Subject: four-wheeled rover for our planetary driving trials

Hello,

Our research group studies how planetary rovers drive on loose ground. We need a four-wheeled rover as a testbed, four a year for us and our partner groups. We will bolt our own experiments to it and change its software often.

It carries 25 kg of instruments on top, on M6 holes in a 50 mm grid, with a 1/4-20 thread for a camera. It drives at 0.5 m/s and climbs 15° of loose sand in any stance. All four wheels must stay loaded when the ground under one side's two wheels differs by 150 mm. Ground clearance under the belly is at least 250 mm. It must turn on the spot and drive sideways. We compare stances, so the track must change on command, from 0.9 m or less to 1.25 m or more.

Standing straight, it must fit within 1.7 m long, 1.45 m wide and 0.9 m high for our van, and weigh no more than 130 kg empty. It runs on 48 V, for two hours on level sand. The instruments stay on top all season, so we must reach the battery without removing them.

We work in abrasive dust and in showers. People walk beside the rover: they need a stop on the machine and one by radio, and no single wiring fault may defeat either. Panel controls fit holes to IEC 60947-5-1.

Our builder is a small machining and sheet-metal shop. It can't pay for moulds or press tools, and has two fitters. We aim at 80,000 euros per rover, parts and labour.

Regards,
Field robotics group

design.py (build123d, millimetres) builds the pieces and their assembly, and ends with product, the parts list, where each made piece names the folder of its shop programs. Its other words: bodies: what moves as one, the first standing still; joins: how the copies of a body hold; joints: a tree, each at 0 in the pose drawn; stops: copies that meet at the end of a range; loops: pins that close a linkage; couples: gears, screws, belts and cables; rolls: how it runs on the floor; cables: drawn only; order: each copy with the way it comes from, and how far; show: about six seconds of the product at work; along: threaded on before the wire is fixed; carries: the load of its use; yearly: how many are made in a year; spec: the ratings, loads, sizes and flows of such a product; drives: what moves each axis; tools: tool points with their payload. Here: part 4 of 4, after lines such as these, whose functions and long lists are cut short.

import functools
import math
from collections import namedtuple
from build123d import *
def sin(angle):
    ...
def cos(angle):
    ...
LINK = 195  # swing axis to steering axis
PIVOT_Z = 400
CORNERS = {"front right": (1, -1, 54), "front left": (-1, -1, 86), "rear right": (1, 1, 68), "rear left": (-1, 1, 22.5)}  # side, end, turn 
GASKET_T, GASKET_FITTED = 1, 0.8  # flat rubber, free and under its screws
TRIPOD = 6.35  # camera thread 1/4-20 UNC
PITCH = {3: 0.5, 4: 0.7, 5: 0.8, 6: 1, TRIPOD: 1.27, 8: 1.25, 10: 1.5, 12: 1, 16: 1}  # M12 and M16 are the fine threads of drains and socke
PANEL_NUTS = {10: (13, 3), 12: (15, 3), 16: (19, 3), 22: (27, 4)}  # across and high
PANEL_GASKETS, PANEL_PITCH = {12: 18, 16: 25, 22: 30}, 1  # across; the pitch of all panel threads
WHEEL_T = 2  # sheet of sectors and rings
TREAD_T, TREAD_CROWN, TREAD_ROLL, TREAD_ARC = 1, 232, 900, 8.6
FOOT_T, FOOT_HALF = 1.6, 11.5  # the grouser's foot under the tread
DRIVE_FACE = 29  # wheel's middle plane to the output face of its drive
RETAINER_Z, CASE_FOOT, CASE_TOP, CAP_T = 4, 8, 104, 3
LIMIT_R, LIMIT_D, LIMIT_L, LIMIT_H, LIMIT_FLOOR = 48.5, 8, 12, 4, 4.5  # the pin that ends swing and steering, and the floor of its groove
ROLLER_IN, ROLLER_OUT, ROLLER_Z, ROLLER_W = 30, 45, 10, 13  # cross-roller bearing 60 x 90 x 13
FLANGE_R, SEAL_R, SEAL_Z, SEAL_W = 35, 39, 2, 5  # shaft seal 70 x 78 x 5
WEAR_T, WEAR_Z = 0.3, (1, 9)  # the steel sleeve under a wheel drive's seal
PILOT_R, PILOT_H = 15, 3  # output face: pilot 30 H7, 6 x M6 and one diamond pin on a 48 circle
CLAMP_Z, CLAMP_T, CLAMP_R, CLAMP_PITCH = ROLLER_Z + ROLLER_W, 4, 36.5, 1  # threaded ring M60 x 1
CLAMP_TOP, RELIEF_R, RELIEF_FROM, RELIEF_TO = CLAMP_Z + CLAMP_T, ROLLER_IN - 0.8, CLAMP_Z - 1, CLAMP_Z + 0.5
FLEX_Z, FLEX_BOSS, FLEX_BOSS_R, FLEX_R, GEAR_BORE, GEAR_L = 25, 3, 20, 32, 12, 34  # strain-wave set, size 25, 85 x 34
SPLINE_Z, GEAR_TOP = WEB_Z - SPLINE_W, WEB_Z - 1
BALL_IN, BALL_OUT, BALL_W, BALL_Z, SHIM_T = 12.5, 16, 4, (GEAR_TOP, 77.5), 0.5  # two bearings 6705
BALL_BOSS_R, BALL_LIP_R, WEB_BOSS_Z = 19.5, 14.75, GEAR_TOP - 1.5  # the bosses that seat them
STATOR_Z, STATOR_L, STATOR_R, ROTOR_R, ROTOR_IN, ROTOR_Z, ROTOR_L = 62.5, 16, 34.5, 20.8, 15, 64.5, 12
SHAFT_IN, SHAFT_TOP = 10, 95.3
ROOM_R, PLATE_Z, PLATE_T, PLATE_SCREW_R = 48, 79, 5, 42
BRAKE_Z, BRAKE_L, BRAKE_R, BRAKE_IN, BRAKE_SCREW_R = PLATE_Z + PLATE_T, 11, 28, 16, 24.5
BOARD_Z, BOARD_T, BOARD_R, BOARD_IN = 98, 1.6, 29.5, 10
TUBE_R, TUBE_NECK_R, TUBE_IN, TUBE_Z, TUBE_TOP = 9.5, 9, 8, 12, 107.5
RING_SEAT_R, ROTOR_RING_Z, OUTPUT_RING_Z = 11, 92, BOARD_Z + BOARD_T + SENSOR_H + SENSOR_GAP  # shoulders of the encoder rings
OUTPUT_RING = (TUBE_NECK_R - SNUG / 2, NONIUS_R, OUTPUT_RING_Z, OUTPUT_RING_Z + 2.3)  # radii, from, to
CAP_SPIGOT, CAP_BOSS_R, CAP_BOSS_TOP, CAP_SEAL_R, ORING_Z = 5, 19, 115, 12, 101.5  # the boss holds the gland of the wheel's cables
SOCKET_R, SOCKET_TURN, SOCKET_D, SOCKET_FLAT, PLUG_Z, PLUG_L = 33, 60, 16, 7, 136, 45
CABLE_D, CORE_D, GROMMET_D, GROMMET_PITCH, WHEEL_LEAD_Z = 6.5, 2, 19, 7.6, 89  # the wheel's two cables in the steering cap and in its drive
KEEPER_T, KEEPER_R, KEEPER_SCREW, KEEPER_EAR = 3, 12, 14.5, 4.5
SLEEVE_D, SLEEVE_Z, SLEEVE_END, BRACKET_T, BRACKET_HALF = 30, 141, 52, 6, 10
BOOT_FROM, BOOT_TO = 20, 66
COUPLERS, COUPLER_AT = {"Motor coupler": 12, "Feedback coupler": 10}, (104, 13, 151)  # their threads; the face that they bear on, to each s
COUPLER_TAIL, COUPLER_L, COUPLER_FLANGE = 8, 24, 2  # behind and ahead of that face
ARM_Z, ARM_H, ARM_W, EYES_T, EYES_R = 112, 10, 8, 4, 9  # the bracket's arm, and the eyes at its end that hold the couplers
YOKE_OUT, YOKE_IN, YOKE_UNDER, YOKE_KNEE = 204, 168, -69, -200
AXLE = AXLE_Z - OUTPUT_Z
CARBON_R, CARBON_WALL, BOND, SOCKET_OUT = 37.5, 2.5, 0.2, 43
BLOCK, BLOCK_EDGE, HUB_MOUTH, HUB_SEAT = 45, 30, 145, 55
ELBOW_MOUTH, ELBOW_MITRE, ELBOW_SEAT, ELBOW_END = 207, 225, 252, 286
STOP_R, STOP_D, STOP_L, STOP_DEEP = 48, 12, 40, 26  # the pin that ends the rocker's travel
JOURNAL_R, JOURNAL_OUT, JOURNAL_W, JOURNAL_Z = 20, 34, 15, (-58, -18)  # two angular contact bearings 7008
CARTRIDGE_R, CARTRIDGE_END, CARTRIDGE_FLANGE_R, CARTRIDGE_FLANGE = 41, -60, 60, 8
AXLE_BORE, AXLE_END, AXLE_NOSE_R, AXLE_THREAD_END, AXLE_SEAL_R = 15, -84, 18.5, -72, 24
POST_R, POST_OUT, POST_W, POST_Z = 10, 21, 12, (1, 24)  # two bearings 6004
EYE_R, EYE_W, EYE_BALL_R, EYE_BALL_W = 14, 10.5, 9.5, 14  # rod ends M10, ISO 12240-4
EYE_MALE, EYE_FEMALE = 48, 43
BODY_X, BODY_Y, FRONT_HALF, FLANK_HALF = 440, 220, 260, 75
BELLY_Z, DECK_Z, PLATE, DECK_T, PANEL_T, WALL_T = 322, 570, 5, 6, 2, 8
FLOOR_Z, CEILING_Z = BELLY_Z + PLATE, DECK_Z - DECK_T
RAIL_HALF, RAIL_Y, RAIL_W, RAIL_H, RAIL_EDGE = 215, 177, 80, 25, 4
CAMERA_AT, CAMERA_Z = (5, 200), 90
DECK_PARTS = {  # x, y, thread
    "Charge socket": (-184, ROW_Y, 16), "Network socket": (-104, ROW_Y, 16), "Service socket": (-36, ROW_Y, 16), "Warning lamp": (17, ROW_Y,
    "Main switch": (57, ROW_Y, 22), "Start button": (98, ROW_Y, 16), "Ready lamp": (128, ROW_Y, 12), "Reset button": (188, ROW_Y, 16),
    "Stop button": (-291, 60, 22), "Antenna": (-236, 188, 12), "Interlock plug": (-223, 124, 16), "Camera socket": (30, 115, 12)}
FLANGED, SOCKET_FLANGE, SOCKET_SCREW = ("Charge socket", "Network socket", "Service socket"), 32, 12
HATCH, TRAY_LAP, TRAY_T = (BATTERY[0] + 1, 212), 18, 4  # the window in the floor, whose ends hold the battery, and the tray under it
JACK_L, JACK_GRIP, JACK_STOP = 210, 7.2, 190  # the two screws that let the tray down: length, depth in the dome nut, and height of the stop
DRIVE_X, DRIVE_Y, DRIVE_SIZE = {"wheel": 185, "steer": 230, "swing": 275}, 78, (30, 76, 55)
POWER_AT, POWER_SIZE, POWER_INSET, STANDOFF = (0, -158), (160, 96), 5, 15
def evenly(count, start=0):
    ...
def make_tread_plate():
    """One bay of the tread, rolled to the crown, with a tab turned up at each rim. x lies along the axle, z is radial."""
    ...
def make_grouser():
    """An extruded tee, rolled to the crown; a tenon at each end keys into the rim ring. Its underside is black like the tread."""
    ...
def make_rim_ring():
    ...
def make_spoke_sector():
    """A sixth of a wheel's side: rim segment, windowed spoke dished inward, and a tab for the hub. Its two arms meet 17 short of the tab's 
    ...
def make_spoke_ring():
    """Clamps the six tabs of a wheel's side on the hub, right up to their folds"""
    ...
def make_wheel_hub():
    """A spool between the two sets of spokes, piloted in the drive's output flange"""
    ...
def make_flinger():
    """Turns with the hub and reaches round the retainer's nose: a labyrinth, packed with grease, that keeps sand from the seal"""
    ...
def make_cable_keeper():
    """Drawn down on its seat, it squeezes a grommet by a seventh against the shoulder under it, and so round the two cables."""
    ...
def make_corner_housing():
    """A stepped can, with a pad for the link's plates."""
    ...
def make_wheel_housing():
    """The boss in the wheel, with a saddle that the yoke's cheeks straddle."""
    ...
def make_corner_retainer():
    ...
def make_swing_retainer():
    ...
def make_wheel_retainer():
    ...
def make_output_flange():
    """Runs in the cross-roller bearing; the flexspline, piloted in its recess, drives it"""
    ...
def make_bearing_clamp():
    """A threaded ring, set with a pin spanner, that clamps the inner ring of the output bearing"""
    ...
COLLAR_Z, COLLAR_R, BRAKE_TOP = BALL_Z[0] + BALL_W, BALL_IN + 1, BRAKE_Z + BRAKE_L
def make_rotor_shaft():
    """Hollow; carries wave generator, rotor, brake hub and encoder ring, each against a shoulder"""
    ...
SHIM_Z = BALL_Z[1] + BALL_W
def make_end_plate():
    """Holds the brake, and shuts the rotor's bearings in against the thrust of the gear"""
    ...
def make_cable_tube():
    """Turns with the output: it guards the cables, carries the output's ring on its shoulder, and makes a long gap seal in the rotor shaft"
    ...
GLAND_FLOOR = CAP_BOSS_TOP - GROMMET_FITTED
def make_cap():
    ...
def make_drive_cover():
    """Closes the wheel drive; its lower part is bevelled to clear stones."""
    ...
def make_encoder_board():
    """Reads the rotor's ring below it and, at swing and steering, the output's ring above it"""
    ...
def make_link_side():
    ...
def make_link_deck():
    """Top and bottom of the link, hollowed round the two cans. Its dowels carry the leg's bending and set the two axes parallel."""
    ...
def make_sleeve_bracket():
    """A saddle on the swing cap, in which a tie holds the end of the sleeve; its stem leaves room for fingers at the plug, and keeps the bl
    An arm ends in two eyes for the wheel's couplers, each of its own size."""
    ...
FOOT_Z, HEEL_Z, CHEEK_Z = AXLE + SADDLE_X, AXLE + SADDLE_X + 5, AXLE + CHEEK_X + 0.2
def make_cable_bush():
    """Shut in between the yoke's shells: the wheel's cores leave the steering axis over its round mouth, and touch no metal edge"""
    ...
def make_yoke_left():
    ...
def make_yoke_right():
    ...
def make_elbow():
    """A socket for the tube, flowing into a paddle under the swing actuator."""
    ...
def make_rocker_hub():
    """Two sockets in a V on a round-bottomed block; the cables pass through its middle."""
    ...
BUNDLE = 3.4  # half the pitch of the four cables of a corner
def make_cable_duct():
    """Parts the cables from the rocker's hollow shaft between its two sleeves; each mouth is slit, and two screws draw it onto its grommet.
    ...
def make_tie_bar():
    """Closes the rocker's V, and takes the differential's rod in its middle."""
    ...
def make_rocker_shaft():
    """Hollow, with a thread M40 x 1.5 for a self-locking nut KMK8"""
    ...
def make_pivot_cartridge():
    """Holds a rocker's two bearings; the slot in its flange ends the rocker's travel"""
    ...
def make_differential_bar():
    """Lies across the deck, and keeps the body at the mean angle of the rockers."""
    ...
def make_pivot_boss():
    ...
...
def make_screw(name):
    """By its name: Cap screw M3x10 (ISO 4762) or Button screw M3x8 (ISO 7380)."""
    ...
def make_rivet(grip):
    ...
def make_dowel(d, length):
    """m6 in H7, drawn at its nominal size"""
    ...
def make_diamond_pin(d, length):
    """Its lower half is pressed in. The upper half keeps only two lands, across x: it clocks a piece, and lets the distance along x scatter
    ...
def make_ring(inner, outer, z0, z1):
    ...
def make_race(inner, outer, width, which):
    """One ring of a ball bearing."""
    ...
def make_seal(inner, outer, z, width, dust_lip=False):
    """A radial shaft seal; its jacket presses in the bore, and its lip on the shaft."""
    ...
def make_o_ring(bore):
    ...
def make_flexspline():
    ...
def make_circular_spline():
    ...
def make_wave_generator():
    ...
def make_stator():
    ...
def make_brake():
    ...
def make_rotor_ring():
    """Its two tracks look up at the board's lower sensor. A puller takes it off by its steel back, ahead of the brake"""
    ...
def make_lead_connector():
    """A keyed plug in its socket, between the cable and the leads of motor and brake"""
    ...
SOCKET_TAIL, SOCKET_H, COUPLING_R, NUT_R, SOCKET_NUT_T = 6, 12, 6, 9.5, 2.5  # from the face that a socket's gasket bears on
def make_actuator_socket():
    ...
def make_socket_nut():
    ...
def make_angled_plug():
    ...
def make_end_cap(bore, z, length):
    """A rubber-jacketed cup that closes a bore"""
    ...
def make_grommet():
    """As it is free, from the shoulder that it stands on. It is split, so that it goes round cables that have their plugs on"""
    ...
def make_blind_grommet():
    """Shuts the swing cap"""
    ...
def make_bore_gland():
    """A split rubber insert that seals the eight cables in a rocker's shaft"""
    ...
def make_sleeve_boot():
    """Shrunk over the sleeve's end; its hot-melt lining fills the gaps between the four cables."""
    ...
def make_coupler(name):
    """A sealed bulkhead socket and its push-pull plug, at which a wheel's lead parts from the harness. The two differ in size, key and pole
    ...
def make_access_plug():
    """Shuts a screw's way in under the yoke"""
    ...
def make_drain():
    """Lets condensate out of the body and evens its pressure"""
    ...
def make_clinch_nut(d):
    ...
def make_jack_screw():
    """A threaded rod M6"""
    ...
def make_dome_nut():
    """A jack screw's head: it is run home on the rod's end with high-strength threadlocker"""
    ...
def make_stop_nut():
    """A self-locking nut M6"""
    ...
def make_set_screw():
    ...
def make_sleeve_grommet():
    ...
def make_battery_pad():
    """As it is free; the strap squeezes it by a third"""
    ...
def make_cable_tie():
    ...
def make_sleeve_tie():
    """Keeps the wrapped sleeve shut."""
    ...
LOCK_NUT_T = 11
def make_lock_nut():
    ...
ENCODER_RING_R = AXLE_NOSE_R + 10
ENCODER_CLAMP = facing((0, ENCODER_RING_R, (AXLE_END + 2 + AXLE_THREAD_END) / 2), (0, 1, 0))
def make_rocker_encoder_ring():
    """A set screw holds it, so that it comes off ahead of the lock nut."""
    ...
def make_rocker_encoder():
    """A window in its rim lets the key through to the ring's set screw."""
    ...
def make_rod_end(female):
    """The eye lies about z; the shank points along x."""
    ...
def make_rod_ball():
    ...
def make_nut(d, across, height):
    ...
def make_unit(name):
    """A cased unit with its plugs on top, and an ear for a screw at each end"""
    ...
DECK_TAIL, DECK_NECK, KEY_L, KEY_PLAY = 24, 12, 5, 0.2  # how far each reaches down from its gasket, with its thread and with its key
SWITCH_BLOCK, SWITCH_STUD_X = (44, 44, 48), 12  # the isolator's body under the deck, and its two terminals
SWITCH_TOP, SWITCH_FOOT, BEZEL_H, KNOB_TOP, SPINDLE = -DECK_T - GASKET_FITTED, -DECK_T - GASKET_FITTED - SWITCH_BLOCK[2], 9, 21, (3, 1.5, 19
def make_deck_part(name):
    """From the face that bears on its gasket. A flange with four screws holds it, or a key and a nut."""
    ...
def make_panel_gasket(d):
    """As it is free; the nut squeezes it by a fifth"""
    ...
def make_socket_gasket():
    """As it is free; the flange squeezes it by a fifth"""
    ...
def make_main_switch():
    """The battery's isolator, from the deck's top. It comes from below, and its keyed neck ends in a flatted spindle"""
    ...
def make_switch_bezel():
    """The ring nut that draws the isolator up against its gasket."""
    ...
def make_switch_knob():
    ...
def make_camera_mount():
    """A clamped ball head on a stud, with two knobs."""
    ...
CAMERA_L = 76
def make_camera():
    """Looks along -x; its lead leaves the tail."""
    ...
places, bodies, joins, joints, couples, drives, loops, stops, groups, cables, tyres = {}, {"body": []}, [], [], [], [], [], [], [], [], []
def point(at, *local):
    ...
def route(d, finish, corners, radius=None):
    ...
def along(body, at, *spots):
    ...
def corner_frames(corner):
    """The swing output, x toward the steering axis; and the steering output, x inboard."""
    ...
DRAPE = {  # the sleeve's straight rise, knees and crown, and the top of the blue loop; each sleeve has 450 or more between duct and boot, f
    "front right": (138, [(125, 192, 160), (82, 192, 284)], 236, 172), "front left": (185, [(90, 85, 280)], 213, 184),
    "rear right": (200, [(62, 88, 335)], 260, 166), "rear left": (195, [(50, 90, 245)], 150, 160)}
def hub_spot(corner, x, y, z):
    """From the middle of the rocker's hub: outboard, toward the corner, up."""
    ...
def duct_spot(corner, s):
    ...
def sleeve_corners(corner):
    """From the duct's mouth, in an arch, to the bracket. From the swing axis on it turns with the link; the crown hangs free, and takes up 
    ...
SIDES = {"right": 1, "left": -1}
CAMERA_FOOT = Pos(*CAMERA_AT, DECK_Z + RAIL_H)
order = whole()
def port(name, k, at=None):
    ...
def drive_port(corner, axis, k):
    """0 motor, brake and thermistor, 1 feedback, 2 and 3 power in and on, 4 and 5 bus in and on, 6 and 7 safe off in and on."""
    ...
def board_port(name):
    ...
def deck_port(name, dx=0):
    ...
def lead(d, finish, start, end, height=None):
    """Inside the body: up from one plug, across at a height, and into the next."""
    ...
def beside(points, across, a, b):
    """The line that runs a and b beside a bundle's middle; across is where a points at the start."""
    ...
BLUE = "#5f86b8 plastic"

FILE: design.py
def wheel_lead(corner, name, hoop):
    """From its coupler to the wheel's drive. The jacket is off from the cap's gland to the yoke's arm, 235 long, so that steering twists only loose,
    fine-stranded PTFE cores: three phases, and a twisted pair each for brake, thermistor, 5 V and data. At 135 degrees their skin shears by 1%, as that of
    a 6.5 cable at 180 degrees a metre."""
    i, j, _ = CORNERS[corner]
    link, yoke, (swing, head) = f"{corner} link", f"{corner} yoke", corner_frames(corner)
    (x, apart, z), s = COUPLER_AT, -1 if name == "Motor coupler" else 1
    across, foot, bare = s * GROMMET_PITCH / 2, DRIVE_FACE + WHEEL_LEAD_Z, (GLAND_FLOOR - 1, 100, -42)
    y = -s * GROMMET_PITCH / 2  # in the yoke
    route(CABLE_D, BLUE, along(link, swing, (x + COUPLER_L, s * apart, z), (x + COUPLER_L + 8, s * apart, z), (LINK - 28, 1.5 * across, hoop), (LINK, across, hoop), (LINK, across, bare[0])), 60)
    for a in evenly(3, 90):
        u, v = (0.6 * CORE_D * way(a) for way in (cos, sin))
        top = along(link, swing, *[(LINK + u, across + s * v, height) for height in (bare[0], bare[0] - 8)])
        route(CORE_D, "red plastic" if s < 0 else "grey plastic", top + along(yoke, head, (u, 0.6 * y + v, PILOT_H + 20), (u, 0.6 * y + v, bare[2] + u), (bare[1], y + v, bare[2] + u)), 20)
    arm = [(bare[1], y, bare[2]), (YOKE_OUT - 17, y, -62), (YOKE_OUT - 17, y, YOKE_KNEE + 4)]
    route(CABLE_D, BLUE, along(yoke, head, *arm, *[(foot, y, height) for height in (FOOT_Z + 18, FOOT_Z + KEEPER_T, AXLE + ROOM_R - 3)]), 60)


def corner_harness(corner):
    i, j, _ = CORNERS[corner]
    arm, link = f"{corner.split()[1]} rocker", f"{corner} link"
    swing, arch = corner_frames(corner)[0], sleeve_corners(corner)
    route(SLEEVE_D, "black rubber", arch)

    trunk = [("body", hub_spot(corner, -175, 2 * BUNDLE, 0)), (arm, duct_spot(corner, 0), 24), *arch[1:]]
    strands = [beside([corner[1] for corner in trunk], Vector(0, j, 0), a * BUNDLE, b * BUNDLE) for a in (1, -1) for b in (1, -1)]
    strands.sort(key=lambda line: line[-1].Z)
    height = lambda line: (swing.inverse() * Pos(line[-1])).position.Y
    black, blue = sorted(strands[:2], key=height), sorted(strands[2:], key=height)
    plug_y, plug_x = -SOCKET_R * sin(SOCKET_TURN), SOCKET_R * cos(SOCKET_TURN) + PLUG_L
    slack = [(125, 26, 128), (228, 30, 128), (224, -84, 128), (112, -100, 130)] if j < 0 else [(112, 20, 128), (168, 4, 120), (135, -70, 126), (108, -68, 132)]
    ends = {("steer", 0): (black[0], along(link, swing, (80, -BUNDLE, SLEEVE_Z - BUNDLE), (110, plug_y, PLUG_Z), (LINK - plug_x, plug_y, PLUG_Z))),
            ("swing", 0): (black[1], along(link, swing, (76, BUNDLE, SLEEVE_Z - BUNDLE), *slack, (98, plug_y, PLUG_Z), (plug_x, plug_y, PLUG_Z)))}
    x, apart, z = COUPLER_AT
    for k, (name, line, s) in enumerate(zip(COUPLERS, blue, (-1, 1))):
        ends["wheel", k] = (line, along(link, swing, (BOOT_TO + 6, s * BUNDLE, SLEEVE_Z + BUNDLE), (x - COUPLER_TAIL - 7, s * apart, z), (x - COUPLER_TAIL, s * apart, z)))
        wheel_lead(corner, name, DRAPE[corner][3])
    for (axis, k), (line, tail) in ends.items():
        start = drive_port(corner, axis, k)
        inside = [("body", start), ("body", (start.X, start.Y, 432))]
        route(CABLE_D, BLUE if axis == "wheel" else "black rubber", inside + [(body, p, *radius) for (body, _, *radius), p in zip(trunk, line)][:-1] + tail, 60)

    # a hybrid cable's feedback cores part from it behind the motor plug
    for axis in ("steer", "swing"):
        lead(2, "black rubber", drive_port(corner, axis, 0) + Vector(0, 4 * j, 0), drive_port(corner, axis, 1))

    # power, bus and safe off from drive to drive
    chain = list(DRIVE_X)
    lead(3, "yellow plastic", port("Safety relay", int(i > 0)) + Vector(2 * j, 0, 0), drive_port(corner, chain[0], 6), 454 + 4 * i)
    lead(4.5, "red plastic", board_port(corner), drive_port(corner, chain[0], 2), 462 + 6 * j)
    for a, b in zip(chain, chain[1:]):
        lead(4.5, "red plastic", drive_port(corner, a, 3), drive_port(corner, b, 2))
        lead(3, "green plastic", drive_port(corner, a, 5), drive_port(corner, b, 4))
        lead(3, "yellow plastic", drive_port(corner, a, 7), drive_port(corner, b, 6))
    lead(3, "green plastic", port("Computer", 2 * (j > 0) + (i > 0)), drive_port(corner, chain[0], 4), 522)


def body_harness():
    for d, finish, start, end, height in [
            (6, "red plastic", port("Main fuse", 0), deck_port("Main switch", -SWITCH_STUD_X), 455), (6, "red plastic", board_port("battery plus"), deck_port("Main switch", SWITCH_STUD_X), 440),
            (6, "red plastic", port("Contactor", 3), board_port("contactor in"), None), (6, "red plastic", port("Contactor", 1), board_port("contactor out"), 430),
            (4, "red plastic", port("Charge fuse", 0), deck_port("Charge socket"), 500), (4, "red plastic", board_port("shunt"), port("Shunt regulator", 0), 420),
            (3, "red plastic", board_port("converter"), port("Converter", 0), None), (3, "red plastic", board_port("stop converter"), port("Stop converter", 0), 474),
            (3, "red plastic", port("Stop converter", 1), port("Safety relay", 7), 476),
            (4, "yellow plastic", port("Safety relay", 2), deck_port("Stop button", -4), 510), (4, "yellow plastic", deck_port("Stop button", 4), deck_port("Interlock plug", -3), 525),
            (4, "yellow plastic", port("Radio", 0), deck_port("Interlock plug", 3), 470), (4, "yellow plastic", port("Radio", 0) + Vector(0, 4, 0), port("Safety relay", 5), 462),
            (3, "yellow plastic", port("Safety relay", 3), port("Contactor", 0), 488), (3, "yellow plastic", port("Safety relay", 4), deck_port("Reset button"), 530),
            (3, "grey plastic", port("Safety relay", 6), port("Computer", 10) + Vector(0, 4, 0), 506),
            (3, "red plastic", port("Converter", 1), port("Computer", 5), 486), (3, "red plastic", port("Converter", 2), port("Network switch", 0), 470),
            (3, "red plastic", port("Converter", 3), port("Radio", 1), 492), (3, "grey plastic", port("Computer", 11), port("Network switch", 2), None),
            (3, "grey plastic", port("Radio", 3), port("Network switch", 3), 420), (3, "grey plastic", port("Network switch", 1), deck_port("Network socket"), 515),
            (3, "black rubber", port("Radio", 2), deck_port("Antenna"), 480), (3, "grey plastic", port("Inertial unit", 0), port("Computer", 8), 482),
            (3, "grey plastic", port("Computer", 9), deck_port("Camera socket"), 470), (3, "grey plastic", port("Computer", 7), deck_port("Service socket"), 520),
            *[(2, "grey plastic", port("Computer", 10) + Vector(2 * k - 3, 0, 0), deck_port(name), 524 + 3 * k)
              for k, name in enumerate(("Warning lamp", "Start button", "Ready lamp"))],
            *[(3, "grey plastic", port("Computer", 5 + i), Vector(i * (BODY_X + AXLE_END + 12), 0, PIVOT_Z + 33), 500) for i in SIDES.values()]]:
        lead(d, finish, start, end, height)

    # the battery's leads hang in a loop under the deck, so that the tray comes down clear of the floor before they are unplugged
    for k, (finish, end) in enumerate((("red plastic", port("Main fuse", 1)), ("black rubber", board_port("battery minus")), ("red plastic", port("Charge fuse", 1)))):
        start, top = port("Battery", k), CEILING_Z - 12 - 8 * k
        route(6, finish, [("body", p) for p in (start, (start.X, 0, 470), (start.X, 70, 490), (start.X, 70, top), (end.X, end.Y + 20, top), (end.X, end.Y, 480), end)], 27)

    # the interlock's loop, and the camera's lead with its spare turns on the deck
    plug = Pos(*DECK_PARTS["Interlock plug"][:2], DECK_Z + GASKET_FITTED + 26)
    route(5, "#1f7fd0 plastic", along("body", plug, (-4, 0, 0), (-6, 0, 25), (-30, 0, 78), (-30, 0, 124), (2, 0, 124), (4, 0, 60), (4, 0, 0)))
    tail = CAMERA_FOOT * Pos(CAMERA_L - 10, 0, CAMERA_Z)
    coil = [(-38 + (58 - k) * cos(a), 80 + (46 - k) * sin(a), DECK_Z + 22 - 0.9 * k) for k, a in enumerate(range(110, 1250, 60))]
    socket = Pos(*DECK_PARTS["Camera socket"][:2], DECK_Z + GASKET_FITTED + 18)
    route(3.5, "black rubber", along("body", tail, (0, 0, 0), (22, 0, 0), (22, -25, -42), (-60, -50, -50)) + [("body", p) for p in coil]
          + along("body", socket, (-22, -14, 22), (0, 0, 22), (0, 0, 0)), 45)


for name in CORNERS:
    corner_harness(name)
body_harness()


def copies(piece, shape):
    return [at * shape for at in places[piece]]


def screws(piece):
    return copies(piece, make_screw(piece))


if __name__ == "__main__":
    assembly = Compound(children=[
        *copies("Floor", make_floor()),  # Floor
        *copies("Standoff", make_ring(1.5, 2.1, 0, STANDOFF)),  # Standoff
        *copies("Clinch nut", make_clinch_nut(5)),  # Clinch nut
        *copies("Jack nut", make_clinch_nut(6)),  # Jack nut
        *copies("Drain", make_drain()),  # Drain
        *copies("Front post", make_front_post()),  # Front post
        *copies("Side post", make_side_post()),  # Side post
        *copies("Power board", make_power_board()),  # Power board
        *copies("Side wall", make_side_wall()),  # Side wall
        *copies("Pivot cartridge", make_pivot_cartridge()),  # Pivot cartridge
        *copies("Rocker bearing inner", make_race(JOURNAL_R, JOURNAL_OUT, JOURNAL_W, "inner")),  # Rocker bearing inner
        *copies("Rocker bearing outer", make_race(JOURNAL_R, JOURNAL_OUT, JOURNAL_W, "outer")),  # Rocker bearing outer
        *copies("Rocker seal", make_seal(AXLE_SEAL_R, JOURNAL_OUT, CARTRIDGE_FLANGE - 9, 8)),  # Rocker seal
        *copies("Rocker hub", make_rocker_hub()),  # Rocker hub
        *copies("Stop pin", make_dowel(STOP_D, STOP_L)),  # Stop pin
        *copies("Rocker shaft", make_rocker_shaft()),  # Rocker shaft
        *copies("Rocker tube", make_ring(CARBON_R - CARBON_WALL, CARBON_R, 0, ELBOW_SEAT - HUB_SEAT)),  # Rocker tube
        *copies("Elbow", make_elbow()),  # Elbow
        *copies("Tie bar", make_tie_bar()),  # Tie bar
        *copies("Cable duct", make_cable_duct()),  # Cable duct
        *copies("Sleeve grommet", make_sleeve_grommet()),  # Sleeve grommet
        *copies("Lock nut", make_lock_nut()),  # Lock nut
        *copies("Rocker encoder ring", make_rocker_encoder_ring()),  # Rocker encoder ring
        *copies("Rocker encoder", make_rocker_encoder()),  # Rocker encoder
        *copies("Set screw", make_set_screw()),  # Set screw
        *copies("Bore gland", make_bore_gland()),  # Bore gland
        *copies("Servo drive", make_unit("Servo drive")),  # Servo drive
        *copies("Computer", make_unit("Computer")),  # Computer
        *copies("Network switch", make_unit("Network switch")),  # Network switch
        *copies("Radio", make_unit("Radio")),  # Radio
        *copies("Inertial unit", make_unit("Inertial unit")),  # Inertial unit
        *copies("Converter", make_unit("Converter")),  # Converter
        *copies("Contactor", make_unit("Contactor")),  # Contactor
        *copies("Main fuse", make_unit("Main fuse")),  # Main fuse
        *copies("Charge fuse", make_unit("Charge fuse")),  # Charge fuse
        *copies("Shunt regulator", make_unit("Shunt regulator")),  # Shunt regulator
        *copies("Safety relay", make_unit("Safety relay")),  # Safety relay
        *copies("Stop converter", make_unit("Stop converter")),  # Stop converter
        *copies("Battery tray", make_battery_tray()),  # Battery tray
        *copies("Tray gasket", make_tray_gasket()),  # Tray gasket
        *copies("Battery", make_unit("Battery")),  # Battery
        *copies("Battery strap", make_battery_strap()),  # Battery strap
        *copies("Battery pad", make_battery_pad()),  # Battery pad
        *copies("Jack screw", make_jack_screw()),  # Jack screw
        *copies("Dome nut", make_dome_nut()),  # Dome nut
        *copies("Stop nut", make_stop_nut()),  # Stop nut
        *copies("Deck", make_deck()),  # Deck
        *copies("Socket gasket", make_socket_gasket()),  # Socket gasket
        *copies("Panel gasket M12", make_panel_gasket(12)),  # Panel gasket M12
        *copies("Panel gasket M16", make_panel_gasket(16)),  # Panel gasket M16
        *copies("Panel gasket M22", make_panel_gasket(22)),  # Panel gasket M22
        *copies("Panel nut M10", make_nut(10, *PANEL_NUTS[10])),  # Panel nut M10
        *copies("Panel nut M12", make_nut(12, *PANEL_NUTS[12])),  # Panel nut M12
        *copies("Panel nut M16", make_nut(16, *PANEL_NUTS[16])),  # Panel nut M16
        *copies("Panel nut M22", make_nut(22, *PANEL_NUTS[22])),  # Panel nut M22
        *copies("Charge socket", make_deck_part("Charge socket")),  # Charge socket
        *copies("Network socket", make_deck_part("Network socket")),  # Network socket
        *copies("Service socket", make_deck_part("Service socket")),  # Service socket
        *copies("Warning lamp", make_deck_part("Warning lamp")),  # Warning lamp
        *copies("Main switch", make_main_switch()),  # Main switch
        *copies("Switch bezel", make_switch_bezel()),  # Switch bezel
        *copies("Switch knob", make_switch_knob()),  # Switch knob
        *copies("Start button", make_deck_part("Start button")),  # Start button
        *copies("Ready lamp", make_deck_part("Ready lamp")),  # Ready lamp
        *copies("Reset button", make_deck_part("Reset button")),  # Reset button
        *copies("Stop button", make_deck_part("Stop button")),  # Stop button
        *copies("Antenna", make_deck_part("Antenna")),  # Antenna
        *copies("Interlock plug", make_deck_part("Interlock plug")),  # Interlock plug
        *copies("Camera socket", make_deck_part("Camera socket")),  # Camera socket
        *copies("Payload rail", make_payload_rail()),  # Payload rail
        *copies("Camera mount", make_camera_mount()),  # Camera mount
        *copies("Camera", make_camera()),  # Camera
        *copies("Front panel", make_front_panel()),  # Front panel
        *copies("Corner panel", make_corner_panel()),  # Corner panel
        *copies("Front gasket", make_front_gasket()),  # Front gasket
        *copies("Corner gasket", make_corner_gasket()),  # Corner gasket
        *copies("Pivot post", make_pivot_post()),  # Pivot post
        *copies("Differential bar", make_differential_bar()),  # Differential bar
        *copies("Pivot boss", make_pivot_boss()),  # Pivot boss
        *copies("Pivot bearing inner", make_race(POST_R, POST_OUT, POST_W, "inner")),  # Pivot bearing inner
        *copies("Pivot bearing outer", make_race(POST_R, POST_OUT, POST_W, "outer")),  # Pivot bearing outer
        *copies("Pivot spacer", make_pivot_spacer()),  # Pivot spacer
        *copies("Pivot washer", make_ring(4.2, 13, 0, 2)),  # Pivot washer
        *copies("Pivot cover", make_pivot_cover()),  # Pivot cover
        *copies("Male rod end", make_rod_end(False)),  # Male rod end
        *copies("Male rod ball", make_rod_ball()),  # Male rod ball
        *copies("Jam nut", make_nut(10, 16, 5)),  # Jam nut
        *copies("Nut M4", make_nut(4, 7, 3.2)),  # Nut M4
        *copies("Female rod end", make_rod_end(True)),  # Female rod end
        *copies("Female rod ball", make_rod_ball()),  # Female rod ball
        *copies("Tip spacer", make_tip_spacer()),  # Tip spacer
        *copies("Lug spacer", make_lug_spacer()),  # Lug spacer
        *copies("Rotor shaft", make_rotor_shaft()),  # Rotor shaft
        *copies("Rotor", make_ring(ROTOR_IN, ROTOR_R, ROTOR_Z, ROTOR_Z + ROTOR_L)),  # Rotor
        *copies("Rotor bearing inner", make_race(BALL_IN, BALL_OUT, BALL_W, "inner")),  # Rotor bearing inner
        *copies("Rotor bearing outer", make_race(BALL_IN, BALL_OUT, BALL_W, "outer")),  # Rotor bearing outer
        *copies("Output flange", make_output_flange()),  # Output flange
        *copies("Dowel 5x10", make_dowel(5, 10)),  # Dowel 5x10
        *copies("Diamond pin 5x10", make_diamond_pin(5, 10)),  # Diamond pin 5x10
        *copies("Output bearing inner", make_ring(ROLLER_IN, ROLLER_IN + 7, ROLLER_Z, CLAMP_Z)),  # Output bearing inner
        *copies("Output bearing outer", make_ring(ROLLER_IN + 7.05, ROLLER_OUT, ROLLER_Z, CLAMP_Z)),  # Output bearing outer
        *copies("Bearing clamp", make_bearing_clamp()),  # Bearing clamp
        *copies("Flexspline", make_flexspline()),  # Flexspline
        *copies("Cable tube", make_cable_tube()),  # Cable tube
        *copies("Corner retainer", make_corner_retainer()),  # Corner retainer
        *copies("Swing retainer", make_swing_retainer()),  # Swing retainer
        *copies("Dowel 8x12", make_dowel(LIMIT_D, LIMIT_L)),  # Dowel 8x12
        *copies("Output seal", make_seal(FLANGE_R, SEAL_R, SEAL_Z, SEAL_W)),  # Output seal
        *copies("Retainer O ring", make_o_ring(ROOM_R)),  # Retainer O ring
        *copies("Cap", make_cap()),  # Cap
        *copies("Lid O ring", make_o_ring(ROOM_R)),  # Lid O ring
        *copies("Tube seal", make_seal(TUBE_NECK_R, CAP_SEAL_R, CASE_TOP, CAP_T)),  # Tube seal
        *copies("Actuator socket", make_actuator_socket()),  # Actuator socket
        *copies("Socket nut", make_socket_nut()),  # Socket nut
        *copies("Lead connector", make_lead_connector()),  # Lead connector
        *copies("Corner housing", make_corner_housing()),  # Corner housing
        *copies("Stator", make_stator()),  # Stator
        *copies("Bearing shim", make_ring(BALL_LIP_R, BALL_OUT - 0.1, SHIM_Z, SHIM_Z + SHIM_T)),  # Bearing shim
        *copies("End plate", make_end_plate()),  # End plate

        *copies("Brake hub", make_ring(GEAR_BORE, BRAKE_IN - 0.05, BRAKE_Z + 1, ROTOR_RING_Z - 0.5)),  # Brake hub
        *copies("Brake", make_brake()),  # Brake
        *copies("Rotor ring", make_rotor_ring()),  # Rotor ring
        *copies("Board spacer", make_ring(1.6, 2.5, 0, BOARD_Z - BRAKE_TOP)),  # Board spacer
        *copies("Encoder board", make_encoder_board()),  # Encoder board
        *copies("Circular spline", make_circular_spline()),  # Circular spline
        *copies("Wave generator", make_wave_generator()),  # Wave generator
        *copies("Output ring", make_ring(*OUTPUT_RING)),  # Output ring
        *copies("Sleeve bracket", make_sleeve_bracket()),  # Sleeve bracket
        *copies("Cable tie", make_cable_tie()),  # Cable tie
        *copies("Sleeve boot", make_sleeve_boot()),  # Sleeve boot
        *copies("Sleeve tie", make_sleeve_tie()),  # Sleeve tie
        *copies("Motor coupler", make_coupler("Motor coupler")),  # Motor coupler
        *copies("Feedback coupler", make_coupler("Feedback coupler")),  # Feedback coupler
        *copies("Angled plug", make_angled_plug()),  # Angled plug
        *copies("Link side", make_link_side()),  # Link side
        *copies("Grommet", make_grommet()),  # Grommet
        *copies("Cable keeper", make_cable_keeper()),  # Cable keeper
        *copies("Blind grommet", make_blind_grommet()),  # Blind grommet
        *copies("Link deck", make_link_deck()),  # Link deck
        *copies("Yoke left", make_yoke_left()),  # Yoke left
        *copies("Dowel 3x8", make_dowel(3, 8)),  # Dowel 3x8
        *copies("Diamond pin 3x8", make_diamond_pin(3, 8)),  # Diamond pin 3x8
        *copies("Cable bush", make_cable_bush()),  # Cable bush
        *copies("Yoke right", make_yoke_right()),  # Yoke right
        *copies("Access plug", make_access_plug()),  # Access plug
        *copies("Pull dowel", make_dowel(6, 12)),  # Pull dowel
        *copies("Bore cap", make_end_cap(TUBE_IN, TUBE_Z - 6, 6)),  # Bore cap
        *copies("Shaft cap", make_end_cap(SHAFT_IN, SPLINE_Z + 0.5, 4)),  # Shaft cap
        *copies("Wear sleeve", make_ring(FLANGE_R, FLANGE_R + WEAR_T, *WEAR_Z)),  # Wear sleeve
        *copies("Wheel seal", make_seal(FLANGE_R + WEAR_T, SEAL_R, SEAL_Z, SEAL_W, dust_lip=True)),  # Wheel seal
        *copies("Wheel retainer", make_wheel_retainer()),  # Wheel retainer
        *copies("Drive cover", make_drive_cover()),  # Drive cover
        *copies("Wheel housing", make_wheel_housing()),  # Wheel housing
        *copies("Wheel hub", make_wheel_hub()),  # Wheel hub
        *copies("Spoke ring", make_spoke_ring()),  # Spoke ring
        *copies("Flinger", make_flinger()),  # Flinger
        *copies("Rim ring", make_rim_ring()),  # Rim ring
        *copies("Spoke sector", make_spoke_sector()),  # Spoke sector
        *copies("Grouser", make_grouser()),  # Grouser
        *copies("Tread plate", make_tread_plate()),  # Tread plate
        *copies("Tread rivet", make_rivet(TREAD_T + FOOT_T)),  # Tread rivet
        *copies("Rim rivet", make_rivet(TREAD_T + 2 * WHEEL_T)),  # Rim rivet
        *screws("Button screw M3x10"),  # Button screw M3x10
        *screws("Button screw M3x16"),  # Button screw M3x16
        *screws("Button screw M3x5"),  # Button screw M3x5
        *screws("Button screw M3x8"),  # Button screw M3x8
        *screws("Button screw M4x12"),  # Button screw M4x12
        *screws("Button screw M4x14"),  # Button screw M4x14
        *screws("Button screw M4x16"),  # Button screw M4x16
        *screws("Button screw M4x4"),  # Button screw M4x4
        *screws("Button screw M4x8"),  # Button screw M4x8
        *screws("Button screw M5x10"),  # Button screw M5x10
        *screws("Button screw M5x12"),  # Button screw M5x12
        *screws("Button screw M5x14"),  # Button screw M5x14
        *screws("Button screw M5x6"),  # Button screw M5x6
        *screws("Button screw M6x16"),  # Button screw M6x16
        *screws("Button screw M6x25"),  # Button screw M6x25
        *screws("Button screw M8x16"),  # Button screw M8x16
        *screws("Cap screw M10x30"),  # Cap screw M10x30
        *screws("Cap screw M10x35"),  # Cap screw M10x35
        *screws("Cap screw M3x10"),  # Cap screw M3x10
        *screws("Cap screw M3x16"),  # Cap screw M3x16
        *screws("Cap screw M3x20"),  # Cap screw M3x20
        *screws("Cap screw M4x12"),  # Cap screw M4x12
        *screws("Cap screw M4x16"),  # Cap screw M4x16
        *screws("Cap screw M4x35"),  # Cap screw M4x35
        *screws("Cap screw M5x25"),  # Cap screw M5x25
        *screws("Cap screw M6x12"),  # Cap screw M6x12
        *screws("Cap screw M6x20"),  # Cap screw M6x20
    ])


def made(material, finish, *names, **words):
    return {name: {"folder": name.lower().replace(" ", "_"), "material": material, "finish": finish, **words} for name in names}


def bought(what, finish, material, **pieces):
    """pieces: the grams of each part of the unit."""
    return {name.replace("_", " "): {"bought": what, "finish": finish, "material": material, "grams": grams} for name, grams in pieces.items()}


def thread(male, d, pitch, start, end):
    return {"male": male, "d": d, "pitch": pitch, "from": start, "to": end}


SATIN, PALE, SLATE = "#b9bac6 anodised aluminium", "#cfdbe0 anodised aluminium", "#9294ad anodised aluminium"
DECK_BUYS = {
    "Charge socket": ("flanged panel socket 16, charging 55 V 10 A, with cap", "black plastic"), "Network socket": ("flanged panel socket 16, Ethernet, with cap", "black plastic"),
    "Service socket": ("flanged panel socket 16, USB, with cap", "black plastic"), "Warning lamp": ("LED beacon M16 12 V 0.5 W", "#e9c9dc plastic"),
    "Start button": ("push button M16 12 V", "#8fc3e6 plastic"), "Ready lamp": ("LED lamp M12 12 V 0.2 W", "#6aa6e0 plastic"),
    "Reset button": ("push button M16 24 V", "stainless steel"), "Stop button": ("latching stop button M22 24 V 3 A, two positively opening break contacts", "#e0404a plastic"),
    "Antenna": ("whip antenna 2.4 GHz on a bulkhead M12", "black plastic"), "Interlock plug": ("four-pole interlock socket M16 24 V 3 A with its two-loop plug", "#1f7fd0 plastic"),
    "Camera socket": ("panel socket M12, USB, with its plug", "black plastic")}
pieces = {
    **made("aluminium 5052-H32", PALE, "Spoke sector", "Rim ring", "Link side"),
    **made("aluminium 6061-T6", PALE, "Grouser", inside="#161a2c paint"),
    **made("aluminium 6061-T6", "#161a2c anodised aluminium", "Pivot cover"),
    **made("rubber EPDM", "black rubber", "Front gasket", "Corner gasket", "Tray gasket"),
    **made("aluminium 5052-H32", "#161a2c anodised aluminium", "Tread plate"),
    **made("aluminium 5052-H32", SLATE, "Front panel", "Corner panel"),
    **made("aluminium 5052-H32", SATIN, "Battery strap"),
    **made("aluminium 6061-T6", SLATE, "Floor", "Deck", "Side wall", "Differential bar", "Battery tray"),
    **made("aluminium 6061-T6", SATIN, "Wheel hub", "Corner housing", "Wheel housing", "End plate", "Cap", "Drive cover", "Yoke left", "Yoke right",
           "Elbow", "Rocker hub", "Tie bar", "Pivot cartridge", "Pivot boss", "Payload rail", "Link deck"),
    **made("aluminium 6063-T6", SATIN, "Front post", "Side post"),
    **made("aluminium 7075-T6", SATIN, "Corner retainer", "Swing retainer", "Wheel retainer"),
    **made("aluminium 7075-T6", SATIN, "Output flange", threads=[thread(True, 2 * ROLLER_IN, CLAMP_PITCH, [0, 0, CLAMP_TOP], [0, 0, RELIEF_TO])]),
    **made("stainless steel 303", "stainless steel", "Bearing clamp", threads=[thread(False, 2 * ROLLER_IN, CLAMP_PITCH, [0, 0, CLAMP_Z], [0, 0, CLAMP_TOP])]),
    **made("stainless steel 303", "stainless steel", "Rotor shaft", "Pivot post", *SPACERS),
    **made("stainless steel 304", "stainless steel", "Cable tube"),
    **made("stainless steel 304", "stainless steel", "Rocker shaft", threads=[thread(True, 2 * JOURNAL_R, 1.5, [0, 0, AXLE_THREAD_END], [0, 0, JOURNAL_Z[0] - 1])]),
    **made("PA12", "white plastic", "Sleeve bracket"),
    **made("PA12", "#5b5d62 plastic", "Cable duct"),
    **made("FR4", "green plastic", "Encoder board", "Power board"),
    **made("aluminium 6061-T6", PALE, "Spoke ring"),
    **made("aluminium 6061-T6", SATIN, "Flinger"),
    **made("aluminium 6061-T6", "#161a2c anodised aluminium", "Cable keeper"),
    **made("acetal (POM)", "white plastic", "Cable bush"),
    **bought("frameless brushless motor 48 V 200 W, 0.6 Nm rated, 1.8 Nm peak, 69 x 16, with thermistor", "copper", "steel", Stator=170, Rotor=55),
    **bought("strain wave reducer set, size 25 high torque, 160:1, 140 Nm average, 229 Nm repeated peak, 408 Nm momentary", "steel", "steel", Flexspline=60, Circular_spline=190, Wave_generator=170),
    **bought("cross-roller bearing 60 x 90 x 13", "steel", "steel", Output_bearing_inner=140, Output_bearing_outer=190),
    **bought("power-off brake 48 V 7 W, 0.6 Nm, 56 x 11", "blackened steel", "steel", Brake=125, Brake_hub=20),
    **bought("nonius encoder magnet ring 20 x 34.5 x 1.3 on a steel hub of bore 22, 32 and 31 pole pairs", "black plastic", "steel", Rotor_ring=9),
    **bought("nonius encoder magnet ring 18 x 34.5 x 2.3 on a steel back, 32 and 31 pole pairs", "black plastic", "steel", Output_ring=10),
    **bought("bearing shim 29.5 x 31.8 x 0.5", "steel", "steel", Bearing_shim=0.4),
    **bought("sealed thin ball bearing 6705-2RS, 25 x 32 x 4", "steel", "steel", Rotor_bearing_inner=3, Rotor_bearing_outer=4),
    **bought("spacer 3.2 x 5 x 3", "aluminium", "aluminium", Board_spacer=0.1),
    **bought("radial shaft seal 70 x 78 x 5", "black rubber", "rubber FKM", Output_seal=5),
    **bought("radial shaft seal 70 x 78 x 5 with dust lip", "black rubber", "rubber FKM", Wheel_seal=5),
    **bought("thin wear sleeve for a shaft of 70, 8 wide, hardened and ground", "stainless steel", "stainless steel 420", Wear_sleeve=4),
    **bought("radial shaft seal 18 x 24 x 3", "black rubber", "rubber FKM", Tube_seal=1),
    **bought("radial shaft seal 48 x 68 x 8", "black rubber", "rubber FKM", Rocker_seal=15),
    **bought("sealing end cap 16 x 6", "black rubber", "rubber FKM", Bore_cap=2),
    **bought("sealing end cap 20 x 4", "black rubber", "rubber FKM", Shaft_cap=2),
    **bought("split gland insert 19 x 7 for two cables of 6.5", "black rubber", "rubber EPDM", Grommet=2),
    **bought("blind grommet 19", "black rubber", "rubber EPDM", Blind_grommet=2),
    **bought("split sealing insert 30 for eight cables of 6.5", "black rubber", "rubber EPDM", Bore_gland=6),
    **bought("blanking plug 11 x 12", "black rubber", "rubber EPDM", Access_plug=1),
    **bought("heat-shrink boot 30 to 16, lined with hot-melt", "#2c3040 plastic", "TPE", Sleeve_boot=5),
    **bought("breather drain M12 x 1, IP66", "black plastic", "PA6", Drain=3),
    **bought("grommet 29 x 31, cord grip for a sleeve", "black rubber", "rubber EPDM", Sleeve_grommet=3),
    **bought("cable tie 4.8 x 200", "black plastic", "PA6", Cable_tie=1),
    **bought("cable tie 4.8 x 140", "black plastic", "PA6", Sleeve_tie=1),
    **bought("foam pad 25 x 150 x 3, self-adhesive", "black rubber", "foam", Battery_pad=2),
    **bought("hybrid panel socket M16 with flat, gasket and pigtails, 63 V 16 A", "nickel", "brass", Actuator_socket=18),
    **bought("ring nut M16 x 1", "nickel", "brass", Socket_nut=2),
    **bought("keyed angled plug for the hybrid socket, 63 V 16 A", "#3fcf9a plastic", "PA6", Angled_plug=22),
    **bought("keyed connector pair for motor, brake and thermistor, 8 x 8, 63 V 16 A", "white plastic", "PA6", Lead_connector=3),
    **bought("sealed push-pull bulkhead coupler M12, four power and four signal poles, key A, 63 V 16 A peak", "nickel", "brass", Motor_coupler=18),
    **bought("sealed push-pull bulkhead coupler M10, four poles and shield, key B, 30 V 2 A", "nickel", "brass", Feedback_coupler=12),
    **{f"Panel nut M{d}": {"bought": f"panel nut M{d} x 1", "finish": "nickel", "material": "brass", "grams": grams} for d, grams in zip(PANEL_NUTS, (2, 2, 3, 8))},
    **{f"Panel gasket M{d}": {"bought": f"panel gasket {d} x {outer} x 1", "finish": "black rubber", "material": "rubber EPDM"} for d, outer in PANEL_GASKETS.items()},
    **bought("flange gasket 32 x 32 x 1 for a panel socket 16", "black rubber", "rubber EPDM", Socket_gasket=1),
    **bought("battery isolator, rotary switch 60 V 63 A DC, single-hole mounting M22, IP67", "black plastic", "PA6", Main_switch=160),
    **bought("bezel ring nut M22 x 1", "#c9ced8 plastic", "PA6", Switch_bezel=3),
    **bought("push-on knob 30 for a flatted spindle of 6", "black plastic", "PA6", Switch_knob=7),
    **bought("diamond dowel pin 5 x 10, hardened and ground, press-in shank u6", "steel", "steel", Diamond_pin_5x10=1.3),
    **bought("diamond dowel pin 3 x 8, hardened and ground, press-in shank u6", "steel", "steel", Diamond_pin_3x8=0.4),
    **bought("pull dowel ISO 8735, 6 x 12", "steel", "steel", Pull_dowel=2),
    **bought("hardened dowel pin ISO 8734, 12 x 40", "steel", "bearing steel 100Cr6", Stop_pin=35),
    **bought("carbon fibre tube 75 x 70, cut to length", "black plastic", "carbon fibre", Rocker_tube=175),
    **bought("self-locking shaft nut KMK8, M40 x 1.5", "steel", "steel", Lock_nut=110),
    **bought("absolute hollow-shaft encoder 5 V, bore 37", "black plastic", "aluminium", Rocker_encoder=90, Rocker_encoder_ring=20),
    **bought("rod end M10, male", "stainless steel", "steel", Male_rod_end=50, Male_rod_ball=12),
    **bought("rod end M10, female", "stainless steel", "steel", Female_rod_end=62, Female_rod_ball=12),
    **bought("washer 8.4 x 26 x 2", "stainless steel", "steel", Pivot_washer=7),
    **bought("lithium battery 48 V 20 Ah, 60 A, with protection circuit and thermistor", "#27406e plastic", "ABS", Battery=6200),
    **bought("servo drive 48 V, 10 A rated, 20 A peak, EtherCAT, with brake output, thermistor input and two safe torque off inputs of 24 V", "black plastic", "aluminium", Servo_drive=140),
    **bought("fanless computer 12 V 25 W, four EtherCAT ports, digital inputs and outputs", "dark grey paint", "aluminium", Computer=700),
    **bought("Ethernet switch 12 V 3 W", "dark grey paint", "aluminium", Network_switch=130),
    **bought("data radio 12 V 5 W with two stop relays and watchdog", "dark grey paint", "aluminium", Radio=130),
    **bought("inertial unit 5 V 0.5 W", "#c0281e paint", "aluminium", Inertial_unit=20),
    **bought("DC converter 48 V to 12 V, 60 W", "aluminium", "aluminium", Converter=220),
    **bought("isolated DC converter 48 V to 24 V, 15 W, with overvoltage and short-circuit protection", "aluminium", "aluminium", Stop_converter=60),
    **bought("safety relay 24 V 2.5 W, two channels with cross-short detection, monitored manual reset, three safety contacts and a signal contact, coded plugs",
             "yellow plastic", "PA6", Safety_relay=190),
    **bought("contactor 60 V 100 A, suppressed 24 V coil 2 W, with mirror contact and precharge", "black plastic", "PA6", Contactor=220),
    **bought("fuse 58 V 40 A in its holder", "black plastic", "PA6", Main_fuse=45),
    **bought("fuse 58 V 15 A with blocking diode, in its holder", "black plastic", "PA6", Charge_fuse=55),
    **bought("shunt regulator 56 V with braking resistor 8 ohm 200 W", "aluminium", "aluminium", Shunt_regulator=350),
    **bought("camera ball head with clamp knobs, studs 1/4-20", "black paint", "aluminium", Camera_mount=220),
    **bought("camera 5 V 2 W", "black plastic", "ABS", Camera=110),
    **{name: {"bought": what, "finish": finish, "material": "PA6", "grams": 30} for name, (what, finish) in DECK_BUYS.items()},
    **{f"Pivot bearing {race}": {"bought": "BEARING 6004"} for race in ("inner", "outer")},
    **bought("angular contact ball bearing 7008, 40 x 68 x 15", "steel", "steel", Rocker_bearing_inner=70, Rocker_bearing_outer=120),
    "Lid O ring": {"bought": "ORING 93x1.5"}, "Retainer O ring": {"bought": "ORING 93x1.5"}, "Standoff": {"bought": "STANDOFF M3x15"}, "Jam nut": {"bought": "ISO4035 M10"},
    "Jack screw": {"bought": f"ROD M6x{JACK_L}", "finish": "stainless steel"}, "Dome nut": {"bought": "DIN1587 M6"}, "Jack nut": {"bought": "CLINCH M6"}, "Stop nut": {"bought": "ISO7040 M6"},
    "Clinch nut": {"bought": "CLINCH M5"}, "Nut M4": {"bought": "ISO4032 M4"}, "Set screw": {"bought": "ISO4026 M4x10"},
    "Tread rivet": {"bought": "RIVET 3x2.6", "finish": "aluminium", "material": "aluminium"}, "Rim rivet": {"bought": "RIVET 3x5", "finish": "aluminium", "material": "aluminium"},
    **{name: {"bought": "ISO2338 " + name.split()[1]} for name in places if name.startswith("Dowel")},
    # Cap screws are of class 12.9, button screws of A2. All screws but the two jacks, the threaded rings, the panel nuts and the rod ends are set with threadlocker.
    **{name: {"bought": "ISO4762 " + name.split()[2], "finish": "zinc steel"} for name in places if name.startswith("Cap screw")},
    **{name: {"bought": "ISO7380 " + name.split()[2], "finish": "stainless steel"} for name in places if name.startswith("Button screw")}}
for name, threads in {
        **{name: [thread(True, d, PANEL_PITCH, [0, 0, -KEY_L], [0, 0, -DECK_NECK])] for name, (*_, d) in DECK_PARTS.items() if name not in FLANGED},
        **{name: [thread(male, DECK_PARTS["Main switch"][2], PANEL_PITCH, [0, 0, start], [0, 0, BEZEL_H])] for name, male, start in (("Main switch", True, -1.5), ("Switch bezel", False, 0))},
        **{f"Panel nut M{d}": [thread(False, d, PANEL_PITCH, [0, 0, 0], [0, 0, height])] for d, (_, height) in PANEL_NUTS.items()},
        **{name: [thread(True, d, PANEL_PITCH, [0, 0, 1], [0, 0, EYES_T + PANEL_NUTS[d][1] + 2])] for name, d in COUPLERS.items()},
        "Actuator socket": [thread(True, SOCKET_D, PITCH[SOCKET_D], [0, 0, -1], [0, 0, -SOCKET_TAIL])],
        "Socket nut": [thread(False, SOCKET_D, PITCH[SOCKET_D], [0, 0, -CAP_T], [0, 0, -CAP_T - SOCKET_NUT_T])],
        "Rocker encoder ring": [thread(False, 4, PITCH[4], point(ENCODER_CLAMP), point(ENCODER_CLAMP, 0, 0, AXLE_NOSE_R - ENCODER_RING_R))],
        "Drain": [thread(True, 12, PITCH[12], [0, 0, 0], [0, 0, TRAY_T])], "Lock nut": [thread(False, 2 * JOURNAL_R, 1.5, [0, 0, 0], [0, 0, -LOCK_NUT_T])],
        "Male rod end": [thread(True, 10, 1.5, [EYE_R + 4, 0, 0], [EYE_MALE, 0, 0])], "Female rod end": [thread(False, 10, 1.5, [EYE_FEMALE, 0, 0], [EYE_FEMALE - 20, 0, 0])],
        "Camera mount": [thread(True, TRIPOD, PITCH[TRIPOD], [0, 0, start], [0, 0, end]) for start, end in ((0, -8), (CAMERA_Z - 19, CAMERA_Z - 13))],
        "Camera": [thread(False, TRIPOD, PITCH[TRIPOD], [0, 0, -19], [0, 0, -11])]}.items():
    pieces[name]["threads"] = threads


def pose(**axes):
    """Joint values for all four corners; each axis gives its value from a corner's side and end."""
    return {f"{corner} {axis}": value(i, j) for corner, (i, j, _) in CORNERS.items() for axis, value in axes.items()}


product = {
    "name": "Four-wheeled planetary rover",
    "yearly": 4,
    "pieces": pieces,
    "bodies": bodies,
    "joins": joins,
    # Swing and steering each end on a pin, against which the output's encoder is taught its zero; the controller halts 2 degrees before it.
    # At the inward stop the wheel clears the body by 58 or more, however it is steered.
    # Swung out by more than 45 degrees, the rover is for slopes up to 15 degrees.
    "joints": joints,
    "stops": stops,
    "loops": loops,
    "couples": couples,
    "drives": drives,
    "tools": [{"on": "Payload rail-1", "at": [0, RAIL_Y, DECK_Z + RAIL_H], "payload_kg": 25}],
    "carries": [{"on": ["Payload rail-1"], "newtons": 250}],
    "rolls": {"along": [0, -1, 0], "wheels": tyres},
    # Rails. Battery 48 V 20 Ah, 60 A at most, through the 40 A main fuse and the 63 A isolator on the deck (Main switch) to the power board:
    #   with the isolator off, board, contactor and both converters are dead.
    #   Charge 55 V 10 A: from the deck's socket through a 15 A fuse and a blocking diode, so that the socket is dead without a charger.
    #   Drive bus 48 V, 22 A rated: through the contactor, then a 15 A fuse and a red 4.5 lead to each corner's three servo drives.
    #   On the drives' side of the contactor, the shunt regulator (15 A fuse) burns what the motors give back above 56 V: 200 W steady, 390 W briefly.
    #   Logic 48 V, 1.7 A: through a 3 A fuse to the two converters, whose plugs on the board are alike in rail and polarity. One gives 12 V 5 A (computer,
    #   network switch, radio, lamps, start button); the 5 V of encoders, inertial unit and camera comes from the drive or computer that reads them.
    #   Stop 24 V 0.6 A, isolated: from the other, for the safety relay (0.1 A), the contactor's coil (0.08 A) and 24 safe torque off inputs (0.24 A).
    # Axes. Each of the twelve motors (5 A rated, 15 A peak), its 48 V brake and its encoder board (RS-485) has a servo drive of its own
    #   (10 A, 20 A peak, with brake output). The rotor's nonius ring gives the angle over a whole turn, so it suits any number of motor poles.
    #   The winding's thermistor has a pair of its own in the motor's lead, and the drive stops its axis at 120 C.
    #   Swing and steering: one black hybrid cable each, from the drive's motor and feedback plugs through the hollow rocker shaft and the sleeve
    #   to the green plug on the cap. Wheel: two blue cables (motor, brake and thermistor; feedback) to two unlike couplers on the sleeve's bracket, and from there
    #   through the cap's gland, steering axis and yoke to the drive's gland and two plugs under its cover, each small enough to pass the bush's 13 bore.
    #   Green EtherCAT leads run from the computer through the three drives of each corner.
    # Sensors. Two rocker encoders, the inertial unit and the camera: grey leads to the computer, as have the lamps and the start button.
    # Stop. Four-core yellow leads put stop button, interlock plug and the radio's stop relays in series in each of the safety relay's two channels;
    #   a short in or between the channels locks it out. Its three safety contacts switch 24 V to the two safe torque off inputs of every drive and to
    #   the contactor's coil, and its potential-free signal contact tells the computer. A stop ends the power stages, drops the brake outputs whatever
    #   the bus still holds, and cuts the drive bus. It lasts until the reset button is pressed and let go, with both channels shut and the contactor's
    #   mirror contact showing it open. No plug of this circuit is on the power board, and each on the relay has its own code. There is no fan.
    "cables": cables,
    "order": order,
    "show": [
        {"move": {"roll": 800}, "seconds": 1.6},
        {"move": {"roll": 1400, **pose(swing=lambda i, j: -50 * i * j, steer=lambda i, j: 50 * i * j)}, "seconds": 1.5},
        {"move": {"roll": 800, **pose(swing=lambda i, j: 0, steer=lambda i, j: 0)}, "seconds": 1.2},
        {"move": pose(steer=lambda i, j: -45 * i * j), "seconds": 0.8},
        {"move": pose(steer=lambda i, j: 0), "seconds": 0.7}],
    "spec": {"grams": 100000, "volts": 48}}
